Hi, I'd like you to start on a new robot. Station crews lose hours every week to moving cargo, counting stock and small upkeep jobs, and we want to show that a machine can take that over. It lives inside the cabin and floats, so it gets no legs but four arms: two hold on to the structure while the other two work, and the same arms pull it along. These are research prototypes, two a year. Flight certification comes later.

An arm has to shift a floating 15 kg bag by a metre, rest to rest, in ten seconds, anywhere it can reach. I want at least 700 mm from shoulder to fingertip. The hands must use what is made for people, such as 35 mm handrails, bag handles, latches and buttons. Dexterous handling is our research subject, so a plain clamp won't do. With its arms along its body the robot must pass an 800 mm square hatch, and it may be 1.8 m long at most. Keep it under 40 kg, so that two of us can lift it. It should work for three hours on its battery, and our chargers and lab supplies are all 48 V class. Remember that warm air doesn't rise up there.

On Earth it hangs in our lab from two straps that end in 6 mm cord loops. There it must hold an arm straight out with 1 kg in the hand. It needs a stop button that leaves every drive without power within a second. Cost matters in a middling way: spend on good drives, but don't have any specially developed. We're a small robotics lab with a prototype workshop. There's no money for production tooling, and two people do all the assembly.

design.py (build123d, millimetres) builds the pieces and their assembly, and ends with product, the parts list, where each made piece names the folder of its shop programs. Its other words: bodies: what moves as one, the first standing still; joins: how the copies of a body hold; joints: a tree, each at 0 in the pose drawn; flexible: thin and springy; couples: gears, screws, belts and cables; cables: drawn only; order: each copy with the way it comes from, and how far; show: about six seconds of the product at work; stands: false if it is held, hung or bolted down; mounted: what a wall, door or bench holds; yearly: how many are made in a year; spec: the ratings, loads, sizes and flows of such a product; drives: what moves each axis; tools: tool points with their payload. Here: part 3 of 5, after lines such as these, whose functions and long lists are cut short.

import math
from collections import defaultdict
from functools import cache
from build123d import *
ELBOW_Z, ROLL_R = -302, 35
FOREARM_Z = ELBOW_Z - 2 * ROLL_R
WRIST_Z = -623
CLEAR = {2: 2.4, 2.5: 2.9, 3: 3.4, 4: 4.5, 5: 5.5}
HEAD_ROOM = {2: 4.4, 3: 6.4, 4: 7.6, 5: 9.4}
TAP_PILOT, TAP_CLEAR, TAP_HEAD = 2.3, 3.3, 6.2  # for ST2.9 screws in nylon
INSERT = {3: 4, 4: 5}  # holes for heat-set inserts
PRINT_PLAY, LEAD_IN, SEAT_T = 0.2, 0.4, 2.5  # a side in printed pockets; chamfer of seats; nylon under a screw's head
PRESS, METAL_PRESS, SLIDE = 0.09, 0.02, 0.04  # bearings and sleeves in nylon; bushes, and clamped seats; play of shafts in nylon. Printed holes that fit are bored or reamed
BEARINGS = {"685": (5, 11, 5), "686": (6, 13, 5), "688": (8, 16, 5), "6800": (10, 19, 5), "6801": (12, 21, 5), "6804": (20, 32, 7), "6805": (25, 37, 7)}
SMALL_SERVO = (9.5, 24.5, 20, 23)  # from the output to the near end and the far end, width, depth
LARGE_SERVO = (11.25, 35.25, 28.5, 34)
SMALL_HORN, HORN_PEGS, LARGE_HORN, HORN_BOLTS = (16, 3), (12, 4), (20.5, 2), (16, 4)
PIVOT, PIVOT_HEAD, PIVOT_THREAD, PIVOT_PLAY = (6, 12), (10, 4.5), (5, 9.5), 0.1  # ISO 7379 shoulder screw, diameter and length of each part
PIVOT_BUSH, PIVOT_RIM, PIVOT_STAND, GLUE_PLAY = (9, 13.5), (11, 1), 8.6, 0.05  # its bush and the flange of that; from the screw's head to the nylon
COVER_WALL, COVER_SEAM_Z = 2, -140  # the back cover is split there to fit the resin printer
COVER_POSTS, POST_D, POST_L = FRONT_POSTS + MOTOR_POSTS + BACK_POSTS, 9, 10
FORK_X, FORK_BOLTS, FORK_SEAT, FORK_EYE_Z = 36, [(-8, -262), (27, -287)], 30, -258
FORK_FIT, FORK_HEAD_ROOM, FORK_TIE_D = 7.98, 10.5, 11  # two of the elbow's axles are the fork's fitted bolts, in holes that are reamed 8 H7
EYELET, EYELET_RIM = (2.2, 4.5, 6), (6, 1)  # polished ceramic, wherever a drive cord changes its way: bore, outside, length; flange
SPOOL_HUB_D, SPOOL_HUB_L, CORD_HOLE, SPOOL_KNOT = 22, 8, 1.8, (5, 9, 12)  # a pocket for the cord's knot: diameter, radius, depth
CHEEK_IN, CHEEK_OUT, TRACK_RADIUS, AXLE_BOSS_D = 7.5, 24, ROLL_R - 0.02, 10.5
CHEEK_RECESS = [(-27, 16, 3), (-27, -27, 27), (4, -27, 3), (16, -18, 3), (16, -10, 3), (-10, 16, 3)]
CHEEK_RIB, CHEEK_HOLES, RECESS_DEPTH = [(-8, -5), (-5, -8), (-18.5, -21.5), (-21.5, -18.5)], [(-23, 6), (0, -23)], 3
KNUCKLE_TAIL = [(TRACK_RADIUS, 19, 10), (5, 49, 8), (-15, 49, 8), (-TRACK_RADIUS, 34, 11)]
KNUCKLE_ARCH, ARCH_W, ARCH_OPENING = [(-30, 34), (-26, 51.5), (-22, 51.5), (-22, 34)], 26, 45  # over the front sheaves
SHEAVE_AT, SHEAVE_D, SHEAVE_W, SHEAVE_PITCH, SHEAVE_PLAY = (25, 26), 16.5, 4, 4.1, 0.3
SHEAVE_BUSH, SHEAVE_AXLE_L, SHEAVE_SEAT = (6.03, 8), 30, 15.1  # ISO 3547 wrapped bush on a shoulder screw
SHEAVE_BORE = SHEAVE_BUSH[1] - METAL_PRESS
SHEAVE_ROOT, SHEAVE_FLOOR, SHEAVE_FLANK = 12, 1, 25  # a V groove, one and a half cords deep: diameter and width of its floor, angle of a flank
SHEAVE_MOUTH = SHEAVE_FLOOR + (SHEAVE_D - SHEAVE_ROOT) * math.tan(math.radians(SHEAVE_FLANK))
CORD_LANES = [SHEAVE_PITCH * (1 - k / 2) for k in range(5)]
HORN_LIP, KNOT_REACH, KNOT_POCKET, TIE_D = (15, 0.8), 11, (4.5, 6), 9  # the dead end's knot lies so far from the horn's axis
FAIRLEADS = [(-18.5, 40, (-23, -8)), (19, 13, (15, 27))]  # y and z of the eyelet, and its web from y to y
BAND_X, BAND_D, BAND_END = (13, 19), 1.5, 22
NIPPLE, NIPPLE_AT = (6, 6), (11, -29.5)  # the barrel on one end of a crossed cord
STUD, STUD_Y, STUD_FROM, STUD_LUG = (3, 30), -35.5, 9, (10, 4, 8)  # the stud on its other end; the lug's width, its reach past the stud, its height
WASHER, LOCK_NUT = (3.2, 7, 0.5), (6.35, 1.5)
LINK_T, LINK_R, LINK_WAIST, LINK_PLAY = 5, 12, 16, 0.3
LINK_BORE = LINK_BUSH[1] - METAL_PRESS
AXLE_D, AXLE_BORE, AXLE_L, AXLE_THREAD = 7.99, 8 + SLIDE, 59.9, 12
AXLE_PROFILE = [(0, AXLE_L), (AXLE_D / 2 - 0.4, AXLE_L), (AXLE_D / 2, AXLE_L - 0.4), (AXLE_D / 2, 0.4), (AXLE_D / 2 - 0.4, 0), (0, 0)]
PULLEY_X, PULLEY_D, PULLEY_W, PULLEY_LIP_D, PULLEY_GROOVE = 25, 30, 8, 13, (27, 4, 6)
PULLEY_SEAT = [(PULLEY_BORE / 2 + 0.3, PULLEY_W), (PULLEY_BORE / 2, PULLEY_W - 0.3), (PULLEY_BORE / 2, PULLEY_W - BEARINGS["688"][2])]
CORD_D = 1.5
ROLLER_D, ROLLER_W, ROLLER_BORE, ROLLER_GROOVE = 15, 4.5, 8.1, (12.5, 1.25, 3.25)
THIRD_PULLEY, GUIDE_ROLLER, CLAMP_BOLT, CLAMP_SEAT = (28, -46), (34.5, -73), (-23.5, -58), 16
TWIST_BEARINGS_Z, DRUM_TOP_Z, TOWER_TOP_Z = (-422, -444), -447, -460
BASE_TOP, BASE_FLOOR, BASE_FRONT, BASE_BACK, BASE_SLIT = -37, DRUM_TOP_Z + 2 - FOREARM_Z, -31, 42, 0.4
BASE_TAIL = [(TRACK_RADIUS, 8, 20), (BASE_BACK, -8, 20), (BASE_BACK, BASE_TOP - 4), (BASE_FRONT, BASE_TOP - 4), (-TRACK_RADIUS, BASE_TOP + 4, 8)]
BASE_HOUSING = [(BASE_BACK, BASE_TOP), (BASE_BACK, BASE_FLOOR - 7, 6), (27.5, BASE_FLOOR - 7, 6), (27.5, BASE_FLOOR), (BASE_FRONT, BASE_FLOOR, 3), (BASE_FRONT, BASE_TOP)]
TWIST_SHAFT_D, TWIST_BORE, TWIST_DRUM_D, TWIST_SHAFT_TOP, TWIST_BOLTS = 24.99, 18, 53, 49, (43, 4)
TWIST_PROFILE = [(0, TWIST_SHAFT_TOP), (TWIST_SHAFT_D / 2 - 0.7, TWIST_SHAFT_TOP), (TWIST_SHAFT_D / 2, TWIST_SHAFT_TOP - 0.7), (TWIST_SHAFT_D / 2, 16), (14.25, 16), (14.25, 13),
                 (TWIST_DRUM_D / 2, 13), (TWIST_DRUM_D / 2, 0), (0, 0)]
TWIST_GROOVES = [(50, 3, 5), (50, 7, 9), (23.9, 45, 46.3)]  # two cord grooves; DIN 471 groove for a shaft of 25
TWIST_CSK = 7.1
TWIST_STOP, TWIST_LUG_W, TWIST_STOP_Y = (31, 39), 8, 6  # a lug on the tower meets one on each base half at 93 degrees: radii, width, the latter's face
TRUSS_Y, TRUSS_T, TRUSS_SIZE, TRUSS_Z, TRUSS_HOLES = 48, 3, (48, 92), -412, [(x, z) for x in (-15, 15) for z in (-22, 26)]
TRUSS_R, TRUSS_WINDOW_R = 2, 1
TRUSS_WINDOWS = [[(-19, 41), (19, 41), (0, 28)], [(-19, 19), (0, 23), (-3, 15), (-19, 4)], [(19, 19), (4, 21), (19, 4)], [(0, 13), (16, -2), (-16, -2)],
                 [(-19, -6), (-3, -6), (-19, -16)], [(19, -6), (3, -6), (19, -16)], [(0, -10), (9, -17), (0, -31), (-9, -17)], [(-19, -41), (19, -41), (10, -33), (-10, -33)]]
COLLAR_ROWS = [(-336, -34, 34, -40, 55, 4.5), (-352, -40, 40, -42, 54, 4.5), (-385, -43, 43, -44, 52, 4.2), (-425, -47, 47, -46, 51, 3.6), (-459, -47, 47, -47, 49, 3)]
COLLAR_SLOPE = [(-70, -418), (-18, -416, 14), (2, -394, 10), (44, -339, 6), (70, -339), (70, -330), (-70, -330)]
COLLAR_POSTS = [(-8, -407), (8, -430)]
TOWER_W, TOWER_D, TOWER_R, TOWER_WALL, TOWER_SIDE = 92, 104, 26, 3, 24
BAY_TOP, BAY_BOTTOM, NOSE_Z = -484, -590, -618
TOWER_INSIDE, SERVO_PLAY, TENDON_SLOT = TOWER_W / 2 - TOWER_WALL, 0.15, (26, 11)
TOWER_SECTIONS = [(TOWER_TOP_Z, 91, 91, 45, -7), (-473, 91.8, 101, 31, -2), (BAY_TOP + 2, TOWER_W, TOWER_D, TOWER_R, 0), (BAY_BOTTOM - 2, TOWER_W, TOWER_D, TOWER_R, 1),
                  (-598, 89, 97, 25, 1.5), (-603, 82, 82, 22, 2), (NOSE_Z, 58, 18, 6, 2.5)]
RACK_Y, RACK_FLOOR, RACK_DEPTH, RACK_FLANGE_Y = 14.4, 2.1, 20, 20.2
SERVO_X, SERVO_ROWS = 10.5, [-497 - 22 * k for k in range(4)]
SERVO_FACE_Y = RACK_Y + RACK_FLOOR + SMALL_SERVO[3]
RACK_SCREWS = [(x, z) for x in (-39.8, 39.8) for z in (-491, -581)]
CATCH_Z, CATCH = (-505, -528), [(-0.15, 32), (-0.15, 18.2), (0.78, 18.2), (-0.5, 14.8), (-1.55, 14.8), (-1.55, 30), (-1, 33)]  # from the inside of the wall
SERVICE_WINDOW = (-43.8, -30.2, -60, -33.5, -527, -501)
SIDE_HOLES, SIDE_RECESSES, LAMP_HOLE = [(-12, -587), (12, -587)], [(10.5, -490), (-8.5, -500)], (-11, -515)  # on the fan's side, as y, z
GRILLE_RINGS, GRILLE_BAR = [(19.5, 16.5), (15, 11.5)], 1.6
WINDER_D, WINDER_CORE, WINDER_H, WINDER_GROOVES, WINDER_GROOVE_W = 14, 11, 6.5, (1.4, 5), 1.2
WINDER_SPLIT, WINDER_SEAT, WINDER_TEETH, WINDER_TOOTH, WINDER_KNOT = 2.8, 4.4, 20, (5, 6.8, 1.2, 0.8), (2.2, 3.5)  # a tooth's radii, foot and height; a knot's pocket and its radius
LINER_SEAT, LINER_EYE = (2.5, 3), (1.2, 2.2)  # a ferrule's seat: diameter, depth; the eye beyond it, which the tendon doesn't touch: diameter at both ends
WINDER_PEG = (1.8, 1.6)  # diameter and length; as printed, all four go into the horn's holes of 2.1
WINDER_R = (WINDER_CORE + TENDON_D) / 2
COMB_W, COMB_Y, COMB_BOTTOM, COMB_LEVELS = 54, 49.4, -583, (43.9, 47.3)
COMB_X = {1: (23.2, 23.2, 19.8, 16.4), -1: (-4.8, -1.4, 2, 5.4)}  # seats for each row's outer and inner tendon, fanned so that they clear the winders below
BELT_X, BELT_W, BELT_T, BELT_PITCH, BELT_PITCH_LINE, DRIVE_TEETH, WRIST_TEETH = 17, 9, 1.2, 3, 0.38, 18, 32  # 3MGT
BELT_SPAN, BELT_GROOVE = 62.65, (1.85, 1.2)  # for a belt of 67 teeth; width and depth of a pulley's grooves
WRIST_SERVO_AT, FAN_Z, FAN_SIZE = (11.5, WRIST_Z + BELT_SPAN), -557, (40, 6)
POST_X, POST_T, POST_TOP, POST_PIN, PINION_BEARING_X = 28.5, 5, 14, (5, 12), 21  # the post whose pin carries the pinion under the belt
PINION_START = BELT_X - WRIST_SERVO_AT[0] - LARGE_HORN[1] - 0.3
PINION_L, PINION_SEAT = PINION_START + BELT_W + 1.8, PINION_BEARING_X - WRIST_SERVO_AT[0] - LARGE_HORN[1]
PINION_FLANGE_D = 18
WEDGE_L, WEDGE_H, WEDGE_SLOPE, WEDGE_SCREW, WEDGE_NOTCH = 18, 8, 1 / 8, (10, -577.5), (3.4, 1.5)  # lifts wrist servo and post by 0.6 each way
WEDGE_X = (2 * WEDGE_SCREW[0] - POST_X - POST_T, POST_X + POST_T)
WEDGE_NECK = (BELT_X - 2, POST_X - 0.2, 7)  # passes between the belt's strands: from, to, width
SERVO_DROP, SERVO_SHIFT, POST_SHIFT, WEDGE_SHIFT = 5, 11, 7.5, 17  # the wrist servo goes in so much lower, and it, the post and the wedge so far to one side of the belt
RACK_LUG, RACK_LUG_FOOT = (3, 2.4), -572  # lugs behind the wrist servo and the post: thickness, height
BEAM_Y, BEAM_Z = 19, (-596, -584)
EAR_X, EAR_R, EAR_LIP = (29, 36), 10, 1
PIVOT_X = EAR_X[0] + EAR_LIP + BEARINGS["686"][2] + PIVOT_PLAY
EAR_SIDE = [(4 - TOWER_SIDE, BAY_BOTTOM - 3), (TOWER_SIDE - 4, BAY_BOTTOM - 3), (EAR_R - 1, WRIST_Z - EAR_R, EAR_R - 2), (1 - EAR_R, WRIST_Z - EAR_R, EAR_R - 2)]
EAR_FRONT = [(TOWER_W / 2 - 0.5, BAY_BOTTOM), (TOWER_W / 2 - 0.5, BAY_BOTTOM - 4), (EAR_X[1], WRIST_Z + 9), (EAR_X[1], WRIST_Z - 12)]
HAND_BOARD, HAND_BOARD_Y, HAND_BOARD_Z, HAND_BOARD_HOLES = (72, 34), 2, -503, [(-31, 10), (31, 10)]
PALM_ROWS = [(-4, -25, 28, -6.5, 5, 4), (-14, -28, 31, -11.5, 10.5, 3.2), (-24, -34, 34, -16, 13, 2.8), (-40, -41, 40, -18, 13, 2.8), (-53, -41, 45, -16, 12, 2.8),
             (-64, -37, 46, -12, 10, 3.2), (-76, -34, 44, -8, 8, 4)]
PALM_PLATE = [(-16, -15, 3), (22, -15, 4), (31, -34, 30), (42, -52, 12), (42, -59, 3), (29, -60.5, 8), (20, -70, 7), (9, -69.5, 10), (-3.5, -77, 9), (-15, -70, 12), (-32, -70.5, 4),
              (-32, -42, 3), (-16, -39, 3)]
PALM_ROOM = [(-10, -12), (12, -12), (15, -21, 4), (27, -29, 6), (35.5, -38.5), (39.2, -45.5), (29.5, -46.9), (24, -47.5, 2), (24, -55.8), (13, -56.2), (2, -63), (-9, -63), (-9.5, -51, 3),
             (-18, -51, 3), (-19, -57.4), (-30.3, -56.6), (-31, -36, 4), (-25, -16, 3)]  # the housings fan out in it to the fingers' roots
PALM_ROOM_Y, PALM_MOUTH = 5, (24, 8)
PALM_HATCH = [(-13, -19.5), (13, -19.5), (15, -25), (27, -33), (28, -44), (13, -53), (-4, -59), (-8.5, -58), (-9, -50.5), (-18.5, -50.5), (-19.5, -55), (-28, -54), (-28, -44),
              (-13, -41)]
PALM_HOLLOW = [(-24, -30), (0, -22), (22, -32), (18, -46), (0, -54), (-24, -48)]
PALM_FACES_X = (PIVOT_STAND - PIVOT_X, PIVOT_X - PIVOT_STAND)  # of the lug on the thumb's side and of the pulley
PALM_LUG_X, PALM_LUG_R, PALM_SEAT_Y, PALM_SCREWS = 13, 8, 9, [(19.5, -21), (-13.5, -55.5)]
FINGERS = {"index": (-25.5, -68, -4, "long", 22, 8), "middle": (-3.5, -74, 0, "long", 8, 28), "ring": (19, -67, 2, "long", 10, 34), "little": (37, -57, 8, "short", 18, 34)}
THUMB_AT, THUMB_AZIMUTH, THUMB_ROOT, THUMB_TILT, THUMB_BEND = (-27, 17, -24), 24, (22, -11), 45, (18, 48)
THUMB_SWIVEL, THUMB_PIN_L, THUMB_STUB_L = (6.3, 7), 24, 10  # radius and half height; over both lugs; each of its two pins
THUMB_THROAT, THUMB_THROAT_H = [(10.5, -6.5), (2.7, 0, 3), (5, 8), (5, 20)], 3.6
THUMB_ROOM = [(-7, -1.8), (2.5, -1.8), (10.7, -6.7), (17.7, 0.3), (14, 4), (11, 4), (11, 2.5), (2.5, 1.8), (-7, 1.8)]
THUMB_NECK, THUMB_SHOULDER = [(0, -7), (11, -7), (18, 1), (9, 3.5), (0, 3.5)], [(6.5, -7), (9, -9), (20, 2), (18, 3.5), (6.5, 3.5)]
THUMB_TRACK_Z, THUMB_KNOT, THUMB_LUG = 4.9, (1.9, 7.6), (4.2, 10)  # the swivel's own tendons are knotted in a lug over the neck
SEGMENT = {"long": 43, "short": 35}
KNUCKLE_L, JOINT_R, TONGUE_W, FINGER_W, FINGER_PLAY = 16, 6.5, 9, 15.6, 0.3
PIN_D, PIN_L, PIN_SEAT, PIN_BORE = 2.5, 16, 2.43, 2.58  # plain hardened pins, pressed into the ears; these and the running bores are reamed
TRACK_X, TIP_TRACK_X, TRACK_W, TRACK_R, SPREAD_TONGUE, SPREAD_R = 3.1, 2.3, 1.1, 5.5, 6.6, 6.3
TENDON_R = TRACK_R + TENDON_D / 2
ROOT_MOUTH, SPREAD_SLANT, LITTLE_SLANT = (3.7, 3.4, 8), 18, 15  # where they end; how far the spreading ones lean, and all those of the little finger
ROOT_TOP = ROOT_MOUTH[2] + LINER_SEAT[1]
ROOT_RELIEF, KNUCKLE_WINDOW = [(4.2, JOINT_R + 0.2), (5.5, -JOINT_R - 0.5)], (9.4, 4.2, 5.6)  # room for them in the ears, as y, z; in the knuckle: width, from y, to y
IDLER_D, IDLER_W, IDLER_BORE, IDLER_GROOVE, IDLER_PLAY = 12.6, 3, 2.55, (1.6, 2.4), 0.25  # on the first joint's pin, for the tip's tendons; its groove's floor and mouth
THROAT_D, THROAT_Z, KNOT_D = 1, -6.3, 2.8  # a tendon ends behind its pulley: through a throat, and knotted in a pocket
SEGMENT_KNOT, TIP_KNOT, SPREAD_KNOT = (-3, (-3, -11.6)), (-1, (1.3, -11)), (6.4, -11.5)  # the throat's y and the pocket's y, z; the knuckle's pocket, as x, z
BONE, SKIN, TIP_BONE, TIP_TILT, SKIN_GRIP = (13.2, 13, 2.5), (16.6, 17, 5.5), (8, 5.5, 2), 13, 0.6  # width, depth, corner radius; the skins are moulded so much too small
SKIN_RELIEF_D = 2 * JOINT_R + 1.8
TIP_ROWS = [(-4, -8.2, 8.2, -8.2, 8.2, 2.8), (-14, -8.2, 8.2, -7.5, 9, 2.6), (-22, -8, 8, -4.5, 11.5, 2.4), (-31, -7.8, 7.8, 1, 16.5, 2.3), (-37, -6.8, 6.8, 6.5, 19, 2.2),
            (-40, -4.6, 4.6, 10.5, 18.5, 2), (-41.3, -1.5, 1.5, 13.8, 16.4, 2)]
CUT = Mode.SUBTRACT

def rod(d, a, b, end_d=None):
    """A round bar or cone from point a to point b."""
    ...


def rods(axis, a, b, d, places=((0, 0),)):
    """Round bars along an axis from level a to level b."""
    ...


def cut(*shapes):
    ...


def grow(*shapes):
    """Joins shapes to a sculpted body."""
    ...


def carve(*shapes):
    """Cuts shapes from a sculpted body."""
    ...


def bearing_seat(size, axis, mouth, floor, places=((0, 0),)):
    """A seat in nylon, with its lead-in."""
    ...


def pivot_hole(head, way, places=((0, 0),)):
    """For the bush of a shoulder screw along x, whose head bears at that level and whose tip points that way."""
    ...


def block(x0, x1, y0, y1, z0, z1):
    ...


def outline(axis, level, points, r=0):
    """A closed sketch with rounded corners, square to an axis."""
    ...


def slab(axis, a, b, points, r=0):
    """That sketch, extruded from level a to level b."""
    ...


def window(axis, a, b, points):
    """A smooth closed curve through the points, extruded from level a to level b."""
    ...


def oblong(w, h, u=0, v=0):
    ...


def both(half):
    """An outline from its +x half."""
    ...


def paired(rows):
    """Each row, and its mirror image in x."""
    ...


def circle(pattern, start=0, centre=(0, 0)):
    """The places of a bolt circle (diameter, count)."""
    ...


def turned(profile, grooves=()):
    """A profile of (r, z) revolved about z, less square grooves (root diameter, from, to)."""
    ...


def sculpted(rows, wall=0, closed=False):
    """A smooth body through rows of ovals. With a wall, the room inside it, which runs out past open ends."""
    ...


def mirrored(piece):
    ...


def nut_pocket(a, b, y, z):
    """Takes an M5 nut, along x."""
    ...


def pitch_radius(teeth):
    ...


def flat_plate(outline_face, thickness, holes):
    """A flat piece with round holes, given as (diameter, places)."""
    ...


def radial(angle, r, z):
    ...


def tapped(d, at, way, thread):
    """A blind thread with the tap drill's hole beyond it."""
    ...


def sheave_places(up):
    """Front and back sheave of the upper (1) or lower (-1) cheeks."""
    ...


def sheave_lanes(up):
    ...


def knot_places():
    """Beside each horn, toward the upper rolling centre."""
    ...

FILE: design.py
def cheek(side, up, tail):
    """One rolling cheek about its centre: track with grooves for the crossed cords, their anchors, ribbed recess, axle bosses.
    Each cord hooks its nipple into a pocket of one cheek, which its pull draws it into, and is tightened and locked by two nuts on the other cheek's lug."""
    r, root, (stud_x, nipple_x) = TRACK_RADIUS, ROLL_R - BAND_D - 0.3, (side * x for x in BAND_X[::up])
    (y, z), half, (lug_w, lug_reach, lug_h) = NIPPLE_AT, NIPPLE[0] / 2 + PRINT_PLAY, STUD_LUG
    flip = lambda points: [(p[0], up * p[1], *p[2:]) for p in points]
    groove = flip([(-r - 1, BAND_END), (-r - 1, -r - 1), (BAND_END, -r - 1), (BAND_END, -root), (-root, -root, root), (-root, BAND_END)])
    ramp = flip([(-1, -r - 1), (-1, -root), (3, -root, 10), (y, z + 1), (y, -r - 1)])
    slant = half * math.sqrt(2)
    pocket = flip([(y - slant, z, half - 0.01), (y, z + slant, half - 0.01), (y + 10, z + slant - 10), (y + 10 - slant, z - 10)])
    lug = flip([(STUD_Y - lug_reach, BAND_END, 0.4), (3 - r, BAND_END), (3 - r, BAND_END + lug_h), (STUD_Y - lug_reach, BAND_END + lug_h, 0.4)])
    with BuildPart() as part:
        add(slab("X", side * CHEEK_IN, side * CHEEK_OUT, flip([(-r, -r, r), (r, -r, 10)]) + tail))
        chamfer(part.faces().sort_by(Axis.X)[-1 if side > 0 else 0].edges(), 1)
        cut([slab("X", side * x - 1, side * x + 1, groove) for x in BAND_X])
        cut(slab("X", nipple_x - 1, nipple_x + 1, ramp), slab("X", nipple_x - NIPPLE[1] / 2 - PRINT_PLAY, nipple_x + NIPPLE[1] / 2 + PRINT_PLAY, pocket))
        add(slab("X", stud_x - lug_w / 2, stud_x + lug_w / 2, lug))
        cut(rods("Z", up * (BAND_END - STUD[1] - 2.5), up * 45, WASHER[0], [(stud_x, STUD_Y)]), rods("Z", up * (BAND_END + lug_h), up * 45, WASHER[1] + 1.4, [(stud_x, STUD_Y)]))
        cut(block(stud_x - lug_w / 2 - 0.5, stud_x + lug_w / 2 + 0.5, -r - 1, STUD_Y + 3.6, up * (BAND_END - 3), up * BAND_END))  # for the lock nut and its spanner
        cut(slab("X", side * (CHEEK_OUT - RECESS_DEPTH), side * CHEEK_OUT, flip(CHEEK_RECESS)))
        add(slab("X", side * (CHEEK_OUT - RECESS_DEPTH), side * CHEEK_OUT, flip(CHEEK_RIB)))
        add(rods("X", side * (LINK_T / 2 + LINK_PLAY), side * PULLEY_X, AXLE_BOSS_D) + rods("X", side * CHEEK_IN, side * CHEEK_OUT, 22))
        add(rods("X", side * (max(side * x for x in sheave_lanes(up)) + SHEAVE_W / 2 + SHEAVE_PLAY), side * CHEEK_IN, TIE_D, sheave_places(up)))  # bosses that place the sheaves
    return part.part


def sheave_holes(up):
    """For the shoulder screws, their heads and their nuts."""
    sheaves = sheave_places(up)
    return rods("X", -30, 30, PIVOT[0] + SLIDE, sheaves) + rods("X", SHEAVE_SEAT, 30, PIVOT_HEAD[0] + 0.6, sheaves) + [nut_pocket(-30, -SHEAVE_SEAT, *s) for s in sheaves]


@cache
def make_elbow_knuckle():
    """Both upper cheeks, about the upper rolling centre."""
    bolts, sheaves, horn_end = [(y, z - ELBOW_Z) for y, z in FORK_BOLTS], sheave_places(1), -SHEAVE_W / 2 - SHEAVE_PLAY
    with BuildPart() as part:
        add([cheek(side, 1, KNUCKLE_TAIL) for side in (1, -1)])
        add(rods("X", -CHEEK_IN, CHEEK_IN, FORK_TIE_D, bolts))  # ties between the cheeks
        add(slab("X", -ARCH_W / 2, ARCH_W / 2, KNUCKLE_ARCH).cut(block(-CHEEK_IN, CHEEK_IN, -ROLL_R, 0, 0, ARCH_OPENING)))
        # A tackle's cord ends on a horn of the sheaves' diameter, and rolls off that just as much as it rolls on to its first sheave: the loop keeps its length.
        add(rods("X", -CHEEK_IN, horn_end, SHEAVE_ROOT, sheaves) + rods("X", horn_end - HORN_LIP[1], horn_end, HORN_LIP[0], sheaves))
        cut(rods("X", -CHEEK_OUT, -CHEEK_IN, CORD_D + 0.7, knot_places()), rods("X", -CHEEK_OUT, KNOT_POCKET[1] - CHEEK_OUT, KNOT_POCKET[0], knot_places()))
        for y, z, (front, back) in FAIRLEADS:  # webs for the eyelets that lead each cord on to its first sheave
            add(block(-CHEEK_IN, CHEEK_IN, front, back, z - EYELET[2] / 2, z + EYELET[2] / 2))
            cut(rods("Z", z - EYELET[2], z + EYELET[2], EYELET[1] + 2 * GLUE_PLAY, [(CORD_LANES[0], y)]))
            cut(rods("Z", z + EYELET[2] / 2, z + 1.5 * EYELET[2], EYELET_RIM[0] + 2 * PRINT_PLAY, [(CORD_LANES[0], y)]))
        y, z, _ = FAIRLEADS[1]
        cut(slab("Z", z + EYELET[2], KNUCKLE_TAIL[1][1], oblong(6, 5, CHEEK_IN, y), 2))  # in a right arm the back cord comes down along this cheek
        cut(rods("X", -30, 30, AXLE_BORE), rods("X", -30, 30, FORK_FIT, bolts), sheave_holes(1))
        cut(*(rods("X", side * (CHEEK_OUT - 2 * RECESS_DEPTH), side * CHEEK_OUT, 3, CHEEK_HOLES) for side in (1, -1)))
    return part.part


def base_half(side):
    """A lower cheek with half of the housing for the twist bearings, about the lower rolling centre."""
    _, seat_d, seat_w = BEARINGS["6805"]
    axles, (near, far), face = [THIRD_PULLEY, GUIDE_ROLLER], TWIST_STOP, TWIST_STOP_Y
    studs = [(x, TRUSS_Z - FOREARM_Z + z) for x, z in TRUSS_HOLES if x * side > 0]
    stop = [(CHEEK_OUT - 1, BASE_FLOOR), (near, BASE_FLOOR), (near, BASE_FLOOR - 8), (far, BASE_FLOOR - 8), (far, BASE_FLOOR + 8, 6), (CHEEK_OUT - 1, BASE_FLOOR + 8)]
    with BuildPart() as part:
        add([cheek(side, -1, BASE_TAIL), slab("X", side * BASE_SLIT / 2, side * CHEEK_OUT, BASE_HOUSING)])
        add(rods("X", side * BASE_SLIT / 2, side * PULLEY_X, AXLE_BOSS_D, axles) + rods("Y", BASE_BACK - 4, TRUSS_Y, 10, studs))
        add(slab("Y", face, face + TWIST_LUG_W, [(side * p[0], *p[1:]) for p in stop]))  # the forearm's stop
        for z in TWIST_BEARINGS_Z:  # the clamp bolt in front and two axles behind draw the halves across the slit, tight on both bearings
            cut(rods("Z", z - FOREARM_Z, z - FOREARM_Z + seat_w, seat_d - METAL_PRESS))
        cut(rods("Z", BASE_FLOOR, BASE_TOP - 1.5, seat_d - 4), rods("Z", BASE_TOP - 2, BASE_TOP, 14))  # room for the shaft, way for the leads
        cut(rods("X", -30, 30, AXLE_BORE, [(0, 0)] + axles), sheave_holes(-1), rods("X", -30, 30, CLEAR[5], [CLAMP_BOLT]))
        cut(rods("X", CLAMP_SEAT, 30, HEAD_ROOM[5], [CLAMP_BOLT]), nut_pocket(-30, -CLAMP_SEAT, *CLAMP_BOLT))
        cut(rods("Y", TRUSS_Y - 9, TRUSS_Y, INSERT[4], studs))
        cut(rods("X", side * (CHEEK_OUT - 9), side * 30, TAP_PILOT, [(y, z - FOREARM_Z) for y, z in COLLAR_POSTS]))
    return part.part


@cache
def make_base_screw_half():
    return base_half(1)


@cache
def make_base_nut_half():
    return base_half(-1)


def link_outline():
    """The flanks between the two eyes, anticlockwise."""
    leave = math.sqrt(LINK_R ** 2 - (LINK_WAIST / 2) ** 2)
    return oblong(LINK_WAIST, 2 * (ROLL_R - leave), 0, ROLL_R)


@cache
def make_elbow_link():
    with BuildPart() as part:
        with BuildSketch():
            Polygon(*link_outline(), align=None)
            with Locations((0, 0), (0, 2 * ROLL_R)):
                Circle(LINK_R)
        extrude(amount=LINK_T)
        with Locations((0, 0, LINK_T), (0, 2 * ROLL_R, LINK_T)):
            CounterSinkHole(LINK_BORE / 2, LINK_BORE / 2 + 0.3, LINK_T, 90)
    return part.part


@cache
def make_elbow_axle():
    with BuildPart() as part:
        add(turned(AXLE_PROFILE))
        cut(tapped(5, (0, 0, 0), (0, 0, 1), AXLE_THREAD), tapped(5, (0, 0, AXLE_L), (0, 0, -1), AXLE_THREAD))
    return part.part


def wheel_profile(d, width):
    return [(0, width), (d / 2 - 0.3, width), (d / 2, width - 0.3), (d / 2, 0), (0, 0)]


def wheel(d, width, bore, groove):
    with BuildPart() as part:
        add(turned(wheel_profile(d, width), [groove]))
        Hole(bore / 2)
    return part.part


@cache
def make_side_pulley():
    """The bearing goes in from the z = PULLEY_W end."""
    with BuildPart() as part:
        add(wheel(PULLEY_D, PULLEY_W, PULLEY_LIP_D, PULLEY_GROOVE))
        cut(turned([(0, PULLEY_W)] + PULLEY_SEAT + [(0, PULLEY_SEAT[-1][1])]))
    return part.part


@cache
def make_sheave():
    rim, root, middle = SHEAVE_D / 2, SHEAVE_ROOT / 2, SHEAVE_W / 2
    groove = [(rim, middle + SHEAVE_MOUTH / 2), (root, middle + SHEAVE_FLOOR / 2), (root, middle - SHEAVE_FLOOR / 2), (rim, middle - SHEAVE_MOUTH / 2)]
    with BuildPart() as part:
        add(turned([(0, SHEAVE_W), (rim, SHEAVE_W), *groove, (rim, 0), (0, 0)]))
        Hole(SHEAVE_BORE / 2)
    return part.part


@cache
def make_guide_roller():
    return wheel(ROLLER_D, ROLLER_W, ROLLER_BORE, ROLLER_GROOVE)


@cache
def make_twist_shaft():
    """Hollow shaft with the cord drum; the tower hangs under z = 0."""
    with BuildPart() as part:
        add(turned(TWIST_PROFILE, TWIST_GROOVES))
        Hole(TWIST_BORE / 2)
        with Locations((0, 0, DRUM_TOP_Z - TOWER_TOP_Z)), PolarLocations(TWIST_BOLTS[0] / 2, TWIST_BOLTS[1], 45):
            CounterSinkHole(CLEAR[3] / 2, TWIST_CSK / 2, DRUM_TOP_Z - TOWER_TOP_Z, 90)
        cut(rods("X", -TWIST_DRUM_D, TWIST_DRUM_D, CORD_HOLE, [(0, (a + b) / 2) for _, a, b in TWIST_GROOVES[:2]]))  # each cord goes half round, and is knotted in the bore
    return part.part


@cache
def make_truss_plate():
    with BuildPart() as part:
        with BuildSketch():
            RectangleRounded(*TRUSS_SIZE, TRUSS_R)
            with Locations(TRUSS_HOLES):
                Circle(CLEAR[4] / 2, mode=CUT)
        extrude(amount=TRUSS_T)
        cut([slab("Z", 0, TRUSS_T, w, TRUSS_WINDOW_R) for w in TRUSS_WINDOWS])
    return part.part


@cache
def make_left_collar():
    """The +x half of the smoked collar; it is split so that it closes over the pulleys"""
    other_half = block(-60, 0.15, -70, 70, -470, -330)
    front_opening = slab("Y", -60, -20, oblong(50, 80, 0, -403), 7)
    truss_opening = slab("Y", 36, 70, oblong(TRUSS_SIZE[0] + 1, TRUSS_SIZE[1] + 11, 0, TRUSS_Z - 5), 2)
    screws = rods("X", 0, 60, TAP_CLEAR, COLLAR_POSTS) + rods("X", CHEEK_OUT + SEAT_T, 60, TAP_HEAD, COLLAR_POSTS)
    with BuildPart() as part:
        add(sculpted(COLLAR_ROWS))
        carve(sculpted(COLLAR_ROWS, COVER_WALL).cut(*rods("X", CHEEK_OUT, 60, POST_D, COLLAR_POSTS)))
        carve(other_half, slab("X", -1, 60, COLLAR_SLOPE), front_opening, truss_opening, screws)
    return part.part


@cache
def make_right_collar():
    return mirrored(make_left_collar())


# ================================================================ forearm tower
def tower_body(sections):
    return Solid.make_loft([outline("Z", z, oblong(w, d), r) for z, w, d, r in sections], ruled=True)


def wedge_side(play=0):
    """The belt wedge from +x; with play, the room that it slides in."""
    top, half = WRIST_SERVO_AT[1] - LARGE_SERVO[0], WEDGE_L / 2 + play
    return [(-half, top), (-half, top - WEDGE_H - half * WEDGE_SLOPE), (half, top - WEDGE_H + half * WEDGE_SLOPE), (half, top)]


def servo_cradle():
    """The wall before the wrist servo and the lip behind it, the hook over the pinion's post, the wedge's seats, the beam that takes the belt's pull and the shelf above,
    and what is cut from them. Behind servo and post it is open, so that each can be pushed sideways into the belt; lugs on the racks then close it."""
    (near, far, _, depth), (face, z), side, half = LARGE_SERVO, WRIST_SERVO_AT, TOWER_INSIDE + 1, RACK_Y - PRINT_PLAY
    back, top, inner, outer, roof = face - depth, z + far + 0.8, POST_X - PRINT_PLAY, POST_X + POST_T + PRINT_PLAY, z + POST_TOP + 1
    hook = [(inner - 2.3, z + 10.5), (inner, z + 10.5), (inner, roof), (side, roof), (side, roof + 3), (inner - 2.3, roof + 3)]
    guide = [slab("Y", -9, 9, hook), block(inner, outer + 3, -half, half, BEAM_Z[1], z - near - 4)]
    walls = [block(WEDGE_X[0], face + 3.2, -half, half, BEAM_Z[1], top + 2), block(back - 3.2, back, -half, half, z + far - SERVO_DROP + 0.5, top + 2)]
    shelf, beam = block(-side, side, -half, half, top, top + 2.5), block(0.5 - side, side - 0.5, -BEAM_Y, BEAM_Y, *BEAM_Z)
    pocket = [block(back - SERVO_PLAY, face + SERVO_PLAY, -20, 20, z - near - 1, top), slab("X", back, outer, wedge_side(6))]
    horn_slot, belt_slot = block(face, face + 4, -20, 11, z - near - 1, z + near), slab("Z", BEAM_Z[0], BEAM_Z[1], oblong(BELT_W + 2, 29, BELT_X + BELT_W / 2), 1)
    lead_ways = [slab("Z", top - 1, top + 3, oblong(12, 28, x, -5), 3) for x in (-33, 31)]  # open in front, where the leads are laid in
    return [*walls, shelf, beam, *guide], [*pocket, horn_slot, belt_slot, *lead_ways]


@cache
def make_left_tower():
    side, (ear_in, ear_out), wrist = TOWER_INSIDE, EAR_X, [(0, WRIST_Z)]
    cradle, cradle_cuts = servo_cradle()
    fan_top = FAN_Z + FAN_SIZE[0] / 2 + PRINT_PLAY
    room = [(z + lift, w - 2 * TOWER_WALL, d - 2 * TOWER_WALL, r - TOWER_WALL) for z, w, d, r, lift in TOWER_SECTIONS]
    with BuildPart() as part:
        add(tower_body([row[:4] for row in TOWER_SECTIONS]))
        add([slab("X", way * ear_in, way * 50, EAR_SIDE) & slab("Y", -30, 30, both(EAR_FRONT)) for way in (1, -1)])
        cut(tower_body(room), [block(-50, 50, way * TOWER_SIDE, way * 60, BAY_BOTTOM, BAY_TOP) for way in (1, -1)])  # hollow, with a bay on each side
        add([block(x - math.copysign(3, x), math.copysign(side + 1, x), -RACK_FLANGE_Y, RACK_FLANGE_Y, z - 3.8, z + 3.8) for x, z in RACK_SCREWS])  # posts for the racks
        add([block(math.copysign(26, x), math.copysign(side + 1, x), HAND_BOARD_Y, HAND_BOARD_Y + 8, HAND_BOARD_Z + z - 4, HAND_BOARD_Z + z + 4) for x, z in HAND_BOARD_HOLES])  # and the board
        add(block(-side - 1, FAN_SIZE[1] - side, -RACK_FLANGE_Y, RACK_FLANGE_Y, fan_top, fan_top + 2))  # fan rail
        add(cradle)
        cut(cradle_cuts)
        add(rods("Z", TOWER_TOP_Z, TOWER_TOP_Z + 3, TWIST_BORE - PRINT_PLAY))  # spigot in the twist shaft
        add(block(-TWIST_LUG_W / 2, TWIST_LUG_W / 2, -TWIST_STOP[1], -TWIST_STOP[0], TOWER_TOP_Z, FOREARM_Z + BASE_FLOOR - 1))  # lug for the stops
        cut(rods("Z", TOWER_TOP_Z - 8, TOWER_TOP_Z + 3, 13), rods("Z", TOWER_TOP_Z - 7, TOWER_TOP_Z, INSERT[3], circle(TWIST_BOLTS, 45)))
        cut(rods("Y", -RACK_FLANGE_Y, RACK_FLANGE_Y, TAP_PILOT, RACK_SCREWS), rods("Y", HAND_BOARD_Y, HAND_BOARD_Y + 8, TAP_PILOT, [(x, HAND_BOARD_Z + z) for x, z in HAND_BOARD_HOLES]))
        cut([block(end * side, end * 50, way * 14.5, way * 18.5, z - 4.3, z + 4.3) for z in CATCH_Z for way in (1, -1) for end in (1, -1)])  # for the covers' catches
        with BuildSketch(Plane.YZ.offset(-TOWER_W / 2)), Locations((0, FAN_Z)):  # fan grille
            for outer, inner in GRILLE_RINGS:
                Circle(outer)
                Circle(inner, mode=CUT)
            Rectangle(42, GRILLE_BAR, mode=CUT)
            Rectangle(GRILLE_BAR, 42, mode=CUT)
        extrude(amount=TOWER_WALL, mode=CUT)
        cut(rods("X", -50, 2.5 - TOWER_W / 2, 5.5, SIDE_HOLES), rods("X", -50, 7 - TOWER_W / 2, TAP_PILOT, SIDE_HOLES), rods("X", -50, -side, 3.5, [LAMP_HOLE]))
        cut([slab("X", -50, 1.5 - TOWER_W / 2, oblong(9, 8, y, z), 1) for y, z in SIDE_RECESSES])
        cut(slab("Z", NOSE_Z - 1, NOSE_Z + 4, oblong(*TENDON_SLOT), 2), block(BELT_X - 1, ear_in, -17, 17, WRIST_Z, NOSE_Z + 13))  # ways for the tendons and the belt
        for way in (1, -1):  # room for the palm's lug, and the bearing's seat
            cut(rods("X", way * (PALM_LUG_X - 0.5), way * ear_in, 2 * PALM_LUG_R + 1.5, wrist), rods("X", 0, way * ear_out, 10.5, wrist))
            cut(rods("X", way * 50, way * ear_out, BEARINGS["686"][1] + 2 * LEAD_IN, wrist), bearing_seat("686", "X", way * ear_out, way * (ear_in + EAR_LIP), wrist))
    return part.part


@cache
def make_right_tower():
    return mirrored(make_left_tower())


def liner_seat(mouth, back, ahead):
    """A housing comes from the direction back, and its ferrule butts on the floor of its seat; the tendon goes on through a flared eye, to the point ahead."""
    start = mouth + (mouth - ahead).normalized() / 2
    return [rod(LINER_SEAT[0], mouth, mouth + back * (LINER_SEAT[1] + 2)), rod(LINER_EYE[0], start, ahead, LINER_EYE[1])]

def comb_seats():
    """For each tendon of a rack, by side, row and way (1 is the outer one): where it leaves its winder, and where it enters its housing."""
    found = {}
    for side in (1, -1):
        for way, groove, level in zip((1, -1), WINDER_GROOVES[::side], COMB_LEVELS[::side]):
            for row, z in enumerate(SERVO_ROWS):
                leaves = Vector(side * (SERVO_X + way * WINDER_R), SERVO_FACE_Y + SMALL_HORN[1] + groove, z)
                found[side, row, way] = leaves, Vector(side * COMB_X[way][row], COMB_LEVELS[row] if way > 0 and row < 2 else level, COMB_BOTTOM + LINER_SEAT[1])
    return found


@cache
def make_belt_wedge():
    """Screwed in under the wrist servo and the pinion's post, it draws the belt tight. It has a neck at each end, for left and right arms"""
    half, middle, (start, end, width), top = (WEDGE_X[1] - WEDGE_X[0]) / 2, WEDGE_SCREW[0], WEDGE_NECK, WRIST_SERVO_AT[1]
    with BuildPart() as part:
        add(slab("X", -half, half, wedge_side()))
        chamfer(part.faces().sort_by(Axis.Z)[-1].edges().filter_by(Axis.Y), 2 * LEAD_IN)
        cut([block(side * (start - middle), side * (end - middle), way * width / 2, way * WEDGE_L, BEAM_Z[0], top) for side in (1, -1) for way in (1, -1)])
        cut(slab("Z", BEAM_Z[0], top, oblong(WEDGE_NOTCH[0], 2 * WEDGE_NOTCH[1], 0, -WEDGE_L / 2)))  # the screw's tip lies in this notch, and keeps it in the belt
    return part.part


def pinion_post_outline():
    return oblong(2 * (RACK_Y - PRINT_PLAY), POST_TOP + LARGE_SERVO[0], 0, (POST_TOP - LARGE_SERVO[0]) / 2)


@cache
def make_pinion_post():
    """Stands on the wedge, between the racks; its pin takes five sixths of the belt's pull off the servo"""
    return flat_plate(Face(outline("Z", 0, pinion_post_outline(), 2)), POST_T, [(POST_PIN[0] - METAL_PRESS, [(0, 0)])])


@cache
def make_servo_rack():
    """Pockets for eight finger servos on the +y side of the tower, and the comb in which their Bowden housings start."""
    (near, far, width, _), (lug_t, lug_h) = SMALL_SERVO, RACK_LUG
    half, top, bottom = SERVO_X + far + 1.7, SERVO_ROWS[0] + 12, SERVO_ROWS[-1] - 12
    servos = [(way, z) for z in SERVO_ROWS for way in (1, -1)]
    lugs = [(LARGE_SERVO[3] - WRIST_SERVO_AT[0] + SERVO_PLAY, SERVO_ROWS[-1] - 6), (POST_X + POST_T + PRINT_PLAY, WRIST_SERVO_AT[1] + POST_TOP)]
    with BuildPart() as part:
        add(block(-half, half, RACK_Y, RACK_Y + RACK_DEPTH, bottom, top))
        add(slab("Z", COMB_BOTTOM, bottom + 1.5, both([(COMB_W / 2, COMB_Y, 4), (COMB_W / 2, RACK_Y)])))
        add([block(x - math.copysign(7, x), x + math.copysign(3, x), RACK_FLANGE_Y, RACK_FLANGE_Y + SEAT_T, z - 4, z + (4 if z > bottom else 40)) for x, z in RACK_SCREWS])  # flanges
        add([block(x, x + math.copysign(lug_t, x), RACK_Y - lug_h, RACK_Y, RACK_LUG_FOOT, z) for x, z in paired(lugs)])  # behind the wrist servo and the pinion's post
        cut([slab("Y", RACK_Y + RACK_FLOOR, 40, oblong(near + far + 2 * SERVO_PLAY, width + 2 * SERVO_PLAY, way * (SERVO_X + (far - near) / 2), z)) for way, z in servos])
        cut([slab("Y", RACK_Y, 40, oblong(22, 12, way * (SERVO_X + 10), z), 2) for way, z in servos])  # for their plugs
        cut(rods("Y", RACK_FLANGE_Y, 30, TAP_CLEAR, RACK_SCREWS), rods("Y", RACK_Y, COMB_Y, INSERT[3], paired([WEDGE_SCREW])))
        cut(*(liner_seat(mouth, Vector(0, 0, -1), mouth + (leaves - mouth).normalized() * 7.5) for leaves, mouth in comb_seats().values()))
    return part.part


@cache
def make_palm_side_cover():
    """Snaps into the tower's +y side; its ribs hold the servos down."""
    top, bottom = BAY_TOP - 0.25, BAY_BOTTOM + 0.25
    ribs = [block(x - 0.8, x + 0.8, SERVO_FACE_Y + 0.05, 60, SERVO_ROWS[-1] - 8, top) for x in (-29, 29)]
    with BuildPart() as part:
        add(slab("Z", bottom, top, oblong(TOWER_W, TOWER_D), TOWER_R))
        cut(slab("Z", bottom, top, oblong(2 * TOWER_INSIDE - 0.3, TOWER_D - 2 * COVER_WALL), TOWER_R - TOWER_WALL).cut(*ribs))
        cut(block(-50, 50, -60, TOWER_SIDE, bottom, top))
        add([slab("Z", z - 4, z + 4, [(way * (TOWER_INSIDE + x), y) for x, y in CATCH]) for z in CATCH_Z for way in (1, -1)])
    return part.part


@cache
def make_left_back_side_cover():
    """The same cover for the -y side, with the window for the service plug."""
    with BuildPart() as part:
        add(make_palm_side_cover().mirror(Plane.XZ))
        cut(block(*SERVICE_WINDOW))
    return part.part


@cache
def make_right_back_side_cover():
    return mirrored(make_left_back_side_cover())


def winder_teeth(play=0):
    """A ring of face teeth on the plane where a winder is split."""
    inner, outer, foot, height = WINDER_TOOTH
    tooth = slab("X", inner - 4 * play, outer + 8 * play, [(-foot / 2 - play, WINDER_SPLIT), (foot / 2 + play, WINDER_SPLIT), (0, WINDER_SPLIT + height + play)])
    return [Rot(0, 0, 360 * (k + 0.5) / WINDER_TEETH) * tooth for k in range(WINDER_TEETH)]


def winder_drum(profile, level):
    """A drum whose tendon goes twice round and in through a hole, behind which it is knotted."""
    knot_d, knot_r = WINDER_KNOT
    with BuildPart() as drum:
        add(turned(profile, [(WINDER_CORE, level - WINDER_GROOVE_W / 2, level + WINDER_GROOVE_W / 2)]))
        cut(rods("Y", knot_r, WINDER_CORE / 2 + 0.1, 1, [(0, level)]), rods("Z", level - 0.55, WINDER_H, knot_d, [(0, knot_r)]))
    return drum.part


@cache
def make_tendon_winder():
    """Takes one tendon of a joint; four pegs take the horn's torque."""
    bore, foot, rim, low = CLEAR[2] / 2, SMALL_HORN[0] / 2, WINDER_D / 2, WINDER_GROOVES[0] - WINDER_GROOVE_W / 2
    with BuildPart() as part:
        add(winder_drum([(bore, 0), (foot, 0), (foot, low), (rim, low), (rim, WINDER_SPLIT), (bore, WINDER_SPLIT)], WINDER_GROOVES[0]))
        add(rods("Z", -WINDER_PEG[1], 0, WINDER_PEG[0], circle(HORN_PEGS)) + winder_teeth())
    return part.part


@cache
def make_winder_half():
    """Takes the other tendon. With the screw slackened, a pin key clicks it round, 2 mm of tendon a tooth, until both are tight; the screw then locks the teeth."""
    bore, room, rim, (knot_d, knot_r) = CLEAR[2] / 2, HEAD_ROOM[2] / 2, WINDER_D / 2, WINDER_KNOT
    with BuildPart() as part:
        add(winder_drum([(bore, WINDER_SPLIT), (rim, WINDER_SPLIT), (rim, WINDER_H), (room, WINDER_H), (room, WINDER_SEAT), (bore, WINDER_SEAT)], WINDER_GROOVES[1]))
        cut(winder_teeth(0.05), slab("Z", WINDER_SEAT, WINDER_H, oblong(knot_d + 0.2, 2 * knot_r + knot_d + 0.2), knot_d / 2))  # teeth; slot for knot and key
    return part.part


def toothed(teeth, z0, z1):
    """A toothed pulley's rim."""
    tip = pitch_radius(teeth) - BELT_PITCH_LINE
    with BuildPart() as rim:
        with BuildSketch(Plane.XY.offset(z0)):
            Circle(tip)
            with PolarLocations(tip, teeth):
                SlotOverall(2 * BELT_GROOVE[1], BELT_GROOVE[0], mode=CUT)
        extrude(amount=z1 - z0)
    return rim.part


@cache
def make_wrist_pinion():
    """On the wrist servo's horn, whose four steel studs drive it, and on a bearing under the belt; z = 0 is the horn's face."""
    end = PINION_L - 1
    with BuildPart() as part:
        add([*rods("Z", 0, PINION_START, 21), toothed(DRIVE_TEETH, PINION_START, end), *rods("Z", end, PINION_L, PINION_FLANGE_D)])
        cut(rods("Z", 0, end, CLEAR[2.5]), rods("Z", 4, end, 5.2), rods("Z", 0, PINION_START, 2.1, circle(HORN_BOLTS, 45)))
        cut(bearing_seat("685", "Z", PINION_L, PINION_SEAT), rods("Z", PINION_SEAT - 0.5, end, 9))
    return part.part


# ================================================================ hand
def finger_root(name):
    x, z, fan = FINGERS[name][:3]
    return Pos(x, 0, z) * Rot(0, -fan, 0)


def thumb_root():
    """The thumb's spread axis on its base."""
    return Pos(0, *THUMB_ROOT) * Rot(THUMB_TILT, 0, 0) * Rot(0, 0, 180)


def thumb_swivel():
    """The thumb's base on the palm."""
    return Pos(THUMB_AT) * Rot(0, 0, THUMB_AZIMUTH)


def thumb_track():
    """The track of the swivel's tendons on that base; it lies to their housings as a spread joint's does."""
    return Pos(0, 0, THUMB_TRACK_Z) * Rot(90, 0, 0)


def root_mouths(name, side=1):
    """For each joint of a digit, where the housings of its two tendons end, the direction that each comes from, and the way that its tendon goes on.
    A right hand (-1) has the same fingers as a left one, so in its mirrored palm the bending tendons change sides."""
    (x, y, z), slant = ROOT_MOUTH, LITTLE_SLANT * (name == "little")
    leaning = lambda angle: Vector(-math.sin(math.radians(angle)), 0, math.cos(math.radians(angle)))
    mouth = lambda u, v, own=0: (Vector(u, v, z), leaning(own + slant), -leaning(own))
    return {"spread": [mouth(way * x, 0, way * SPREAD_SLANT) for way in (1, -1)], "first": [mouth(side * way * x, way * y) for way in (1, -1)],
            "second": [mouth(-side * way * x, way * y) for way in (1, -1)]}


def root_seats(mouths):
    return [shape for at, back, ahead in mouths for shape in liner_seat(at, back, at + ahead * 2)]


def root_fork(name):
    """Ears for a knuckle under the block in which its housings end, and what is cut from them: slot, room for the bending tendons, pin hole and seats."""
    ears = slab("Y", -PIN_L / 2, PIN_L / 2, [(-JOINT_R, ROOT_TOP), (JOINT_R, ROOT_TOP), (JOINT_R, -JOINT_R, JOINT_R), (-JOINT_R, -JOINT_R, JOINT_R)])
    gap, reach = SPREAD_TONGUE / 2 + FINGER_PLAY, ROOT_MOUTH[0] + 1.5
    slot = [block(-9, 9, -gap, gap, -9, JOINT_R + 0.2), slab("X", -reach, reach, both(ROOT_RELIEF))]
    return ears, [*slot, *rods("Y", -25, 25, PIN_SEAT), *root_seats(sum(root_mouths(name).values(), []))]


@cache
def make_left_palm():
    forks, (tx, ty, tz), r = [(finger_root(name), *root_fork(name)) for name in FINGERS], THUMB_AT, PALM_LUG_R
    knuckle_line = [(-50, -60), *((x + way * 8, z + 1.5) for x, z, *_ in FINGERS.values() for way in (-1, 1)), (52, -50), (52, -90), (-50, -90)]
    wrist_room = rods("X", BELT_X - 0.5, 40, 2 * pitch_radius(WRIST_TEETH) + 4) + rods("X", -40, PALM_FACES_X[0] + 0.1, 24)
    rebate = slab("Y", PALM_SEAT_Y, 20, [(x * 1.02, z - 0.3 * (z < -40) + 0.3 * (z > -20), radius) for x, z, radius in PALM_PLATE])
    lug = [(-r, -10), (r, -10), (r, r, r), (-r, r, r)]
    pulley = Plane.YZ.location * toothed(WRIST_TEETH, BELT_X - 0.5, PALM_FACES_X[1])  # without a flange: the belt slides on from the side
    wrist_lugs = [slab("X", PALM_LUG_X, BELT_X - 0.5, lug), slab("X", PALM_FACES_X[0], -PALM_LUG_X, lug), pulley]
    gap, reach, track = THUMB_SWIVEL[1] + FINGER_PLAY, THUMB_PIN_L / 2, thumb_swivel() * thumb_track()
    thumb_lugs = [slab("Z", tz + way * gap, tz + way * reach, [(tx - 2, 4), (tx + 8, 4), (tx + 6, ty + 6, 5.5), (tx - 6, ty + 6, 5.5)]) for way in (1, -1)]
    thumb_room = [block(tx - 2, tx + 15, 0, PALM_SEAT_Y + 0.1, tz - 6, tz + gap - 0.4), *rods("Z", tz - gap, tz + gap, 22, [(tx, ty)])]
    swivel_block = track * block(-5.8, 5.8, -2.3, 4, JOINT_R + 0.2, ROOT_TOP)  # under the upper lug, for the housings of the swivel's two tendons
    swivel_holes = [track * shape for shape in root_seats(root_mouths("thumb")["spread"])] + rods("Z", tz - reach, tz + reach, PIN_SEAT, [(tx, ty)])
    liner_room = [slab("Z", -14, 0, oblong(*PALM_MOUTH)), slab("Y", -PALM_ROOM_Y, PALM_ROOM_Y, PALM_ROOM), slab("Y", 3, PALM_SEAT_Y + 0.1, PALM_HATCH, 1)]
    with BuildPart() as part:
        add(sculpted(PALM_ROWS))
        carve(slab("Y", -30, 30, knuckle_line), wrist_room, rebate)
        grow([root * ears for root, ears, _ in forks], wrist_lugs, thumb_lugs)
        carve(liner_room, thumb_room)
        grow(swivel_block)
        carve([root * shape for root, _, cuts in forks for shape in cuts], swivel_holes)
        carve(pivot_hole(PIVOT_X, -1), pivot_hole(-PIVOT_X, 1), rods("Y", 0, 10, TAP_PILOT, PALM_SCREWS), window("Y", -11, -4, PALM_HOLLOW))
    return part.part


@cache
def make_right_palm():
    return mirrored(make_left_palm())


@cache
def make_left_palm_plate():
    with BuildPart() as part:
        add(slab("Y", PALM_SEAT_Y, PALM_SEAT_Y + 6, PALM_PLATE))
        fillet(part.faces().sort_by(Axis.Y)[-1].edges(), 2.5)
        cut(Solid.make_sphere(60, Plane((2, PALM_SEAT_Y + 63, -38), (0, -1, 0.1), (1, 0, 0))))  # the hollow of the hand
        cut(rods("Y", 0, 20, TAP_CLEAR, PALM_SCREWS), rods("Y", PALM_SEAT_Y + SEAT_T, 20, TAP_HEAD, PALM_SCREWS))
    return part.part


@cache
def make_right_palm_plate():
    return mirrored(make_left_palm_plate())


def leaves_track(u, v):
    """The angle at which a tendon that runs anticlockwise leaves its track for the point u, v."""
    return math.degrees(math.atan2(v, u) - math.acos(TENDON_R / math.hypot(u, v)))


@cache
def make_thumb_base():
    """Swings the thumb across the palm about z."""
    (ears, fork_cuts), (r, h), level, (lug_x, lug_y) = root_fork("thumb"), THUMB_SWIVEL, THUMB_TRACK_Z, THUMB_LUG
    x, y, _ = radial(leaves_track(*THUMB_KNOT), TENDON_R, level)
    with BuildPart() as part:
        add(turned([(0, -h), (r, -h), (r, h), (0, h)], [(2 * TRACK_R, level - TRACK_W / 2, level + TRACK_W / 2)]))
        add([thumb_root() * ears, slab("X", 0.3 - r, r - 0.3, THUMB_NECK), slab("X", -JOINT_R, JOINT_R, THUMB_SHOULDER), block(-lug_x, lug_x, lug_x, lug_y, 3, h)])
        cut([thumb_root() * shape for shape in fork_cuts], [rods("Z", way * THUMB_THROAT_H / 2, way * h, PIN_BORE)[0] for way in (1, -1)])
        cut(slab("Z", -h, h, both(THUMB_THROAT)) & slab("X", -11, 11, THUMB_ROOM))  # the throat, and the room beyond it, open above for tweezers
        cut(rods("Z", level - KNOT_D / 2, h, KNOT_D, paired([THUMB_KNOT])), [rod(THROAT_D, (way * x, y, level), (way * THUMB_KNOT[0], THUMB_KNOT[1], level)) for way in (1, -1)])
    return part.part


def tendon_tracks(x, anchor):
    """Two pulleys slit out of a tongue, one for each tendon; behind each a throat, and a pocket for the knot that opens to the side, under the skin."""
    (mouth, knot), tracks = anchor, []
    for side in (1, -1):
        a, b = side * (x - TRACK_W / 2), side * (x + TRACK_W / 2)
        tracks += [block(a, b, -9, 9, THROAT_Z, 9) - rods("X", a, b, 2 * TRACK_R)[0], rod(THROAT_D, (side * x, mouth, THROAT_Z + 0.3), (side * x, *knot)),
                   *rods("X", side * (x - KNOT_D / 2), side * 9, KNOT_D, [knot])]
    return tracks


def finger_fork(z):
    """Round ears at that level, and what is cut from them."""
    gap = TONGUE_W / 2 + FINGER_PLAY
    return (rods("X", -FINGER_W / 2, FINGER_W / 2, 2 * JOINT_R + 1, [(0, z)]),
            [block(-gap, gap, -9, 9, z - 9, z + JOINT_R + 0.4), *rods("X", -9, 9, PIN_SEAT, [(0, z)])])


@cache
def make_knuckle():
    """Spreads about y at its origin, and carries the first bending joint."""
    (ears, fork_cuts), (knot_x, knot_z), (width, near, far) = finger_fork(-KNUCKLE_L), SPREAD_KNOT, KNUCKLE_WINDOW
    web = -JOINT_R - 0.5
    tongue = lambda r, t: slab("Y", -t / 2, t / 2, [(-r, web), (r, web), (r, r, r), (-r, r, r)])
    with BuildPart() as part:
        add(tongue(SPREAD_R, SPREAD_TONGUE))
        cut(tongue(SPREAD_R + 1, TRACK_W) - tongue(TRACK_R, TRACK_W))  # track for the spreading tendons
        add([slab("Z", -KNUCKLE_L, web, oblong(FINGER_W, 2 * JOINT_R), 1.5), *ears])
        cut(fork_cuts, rods("Y", -4, 4, PIN_BORE))
        cut([block(-width / 2, width / 2, way * near, way * far, web - 3, web) for way in (1, -1)])  # windows for the bending ones
        for way in (1, -1):  # throats, and pockets for the knots
            cut(rod(THROAT_D, (way * (TRACK_R + THROAT_D / 2), 0, web + 0.2), (way * knot_x, 0, knot_z)), rods("X", 0, way * 9, KNOT_D, [(0, knot_z)]))
    return part.part


def first_segment(length):
    (ears, fork_cuts), slot = finger_fork(-length), IDLER_W / 2 + IDLER_PLAY
    with BuildPart() as part:
        add(slab("X", -TONGUE_W / 2, TONGUE_W / 2, [(-JOINT_R, -10), (JOINT_R, -10), (JOINT_R, JOINT_R, JOINT_R), (-JOINT_R, JOINT_R, JOINT_R)]))  # tongue
        add([slab("Z", -length, -JOINT_R - 2.5, oblong(*BONE[:2]), BONE[2]), *ears])
        cut(fork_cuts, tendon_tracks(TRACK_X, SEGMENT_KNOT), rods("X", -5, 5, PIN_BORE), block(-slot, slot, -9, 9, -JOINT_R - 0.2, 9))
        for way in (1, -1):  # grooves in which the tip's tendons run free, from the idler to their tracks
            cut(slab("Y", way * (TRACK_R - 0.6), way * 9, [(-1, 0), (1, 0), (1 - way * TIP_TRACK_X, -length), (-1 - way * TIP_TRACK_X, -length)]))
    return part.part


@cache
def make_tendon_idler():
    """Both of a tip's tendons go once round it, so that neither lifts off when the first joint bends"""
    rim, middle, (floor, mouth) = IDLER_D / 2, IDLER_W / 2, IDLER_GROOVE
    groove = [(rim, middle + mouth / 2), (TRACK_R, middle + floor / 2), (TRACK_R, middle - floor / 2), (rim, middle - mouth / 2)]
    with BuildPart() as part:
        add(turned([(0, IDLER_W), (rim, IDLER_W), *groove, (rim, 0), (0, 0)]))
        Hole(IDLER_BORE / 2)
    return part.part


@cache
def make_long_segment():
    return first_segment(SEGMENT["long"])


@cache
def make_short_segment():
    return first_segment(SEGMENT["short"])


def sleeve_core(a, b):
    return slab("Z", a, b, oblong(BONE[0] - SKIN_GRIP, BONE[1] - SKIN_GRIP), BONE[2])


def segment_skin(length):
    with BuildPart() as part:
        add(slab("Z", 4 - length, -10, oblong(*SKIN[:2]), SKIN[2]))
        cut(sleeve_core(-length, 0))
        cut(rods("X", -9, 9, SKIN_RELIEF_D, [(0, -length)]), slab("X", -9, 9, [(-10, -length), (-10, 4.6 - length), (10, 11 - length), (10, -length)]))  # room for the joint to bend
    return part.part


@cache
def make_long_skin():
    return segment_skin(SEGMENT["long"])


@cache
def make_short_skin():
    return segment_skin(SEGMENT["short"])


def tip_core(shrink, a, b):
    """The straight bone of a fingertip; where it comes out of the skin it is the nail."""
    return Rot(TIP_TILT, 0, 0) * slab("Z", a, b, oblong(TIP_BONE[0] - shrink, TIP_BONE[1] - shrink, 0, -1), TIP_BONE[2])


@cache
def make_fingertip():
    with BuildPart() as part:
        add(tip_core(0, -45, 0))
        add(sculpted(TIP_ROWS), mode=Mode.INTERSECT)
        add(rods("X", -TONGUE_W / 2, TONGUE_W / 2, 2 * JOINT_R))
        cut(tendon_tracks(TIP_TRACK_X, TIP_KNOT), rods("X", -5, 5, PIN_BORE))
    return part.part


@cache
def make_tip_skin():
    with BuildPart() as part:
        add(sculpted(TIP_ROWS))
        cut(tip_core(SKIN_GRIP, -60, 0), rods("X", -9, 9, SKIN_RELIEF_D), slab("X", -9, 9, [(-10, 0), (-10, -4.6), (11, -10.5), (11, 0)]))
    return part.part


# ================================================================ putting it together
X, Y, Z = Vector(1, 0, 0), Vector(0, 1, 0), Vector(0, 0, 1)
places, bodies = defaultdict(list), {"torso": []}
joints, joins, couples, drives, cables, tools, order = [], [], [], [], [], [], []
# Screws that go into metal are set with threadlocker, and the harnesses are tied to the struts; neither is drawn


def seat(at, out=Z, up=None):
    """A place whose z points along out and whose y points along up."""
    out = Vector(out)
    up = Vector(up) if up else (Y if abs(out.Z) > 0.9 else Z)
    return Location(Plane(at, up.cross(out), out))


def plain(vector):
    return [round(v, 4) for v in vector]


class Frame:
    """Coordinates on the robot. With side -1 all that is given in them is mirrored in x."""

    def __init__(self, origin, side=1, local=Location()):
        self.origin, self.side, self.local = origin, side, local

    def __mul__(self, shift):
        return Frame(self.origin, self.side, self.local * shift)

    def place(self):
        own = Plane(self.local)
        flip = lambda v: Vector(self.side * v.X, v.Y, v.Z)
        return self.origin * Location(Plane(flip(own.origin), flip(own.x_dir) * self.side, flip(own.z_dir)))

    def point(self, *at):
        x, y, z = Vector(*at)
        return (self.place() * Pos(self.side * x, y, z)).position

    def way(self, *along):
        return (self.point(*along) - self.point(0, 0, 0)).normalized()

    def spots(self, points, z=0, turned_over=False):
        return [self * seat((u, v, z), -Z if turned_over else Z) for u, v in points]


def copy(piece, frame, body):
    places[piece].append(frame.place())
    name = f"{piece}-{len(places[piece])}"
    bodies.setdefault(body, []).append(name)
    return name


def step(steps, names, way=None, travel=40, path=None):
    entry = {"put": list(names)}
    if path:
        entry["path"] = [plain(move) for move in path]
    elif way is not None:
        entry.update({"from": plain(way), "travel": travel})
    steps.append(entry)


def fit(steps, piece, frames, body, way=Z, travel=40, joined=None):
    """Copies of a piece go in, each from its own direction way; joined is (copy, kind of join)."""
    frames = frames if isinstance(frames, list) else [frames]
    names, batches = [copy(piece, frame, body) for frame in frames], defaultdict(list)
    for name, frame in zip(names, frames):
        batches[tuple(plain(frame.way(way)))].append(name)
    for direction, batch in batches.items():
        step(steps, batch, direction if steps else None, travel)
    joins.extend([name, *joined] for name in names if joined)
    return names[0] if len(names) == 1 else names
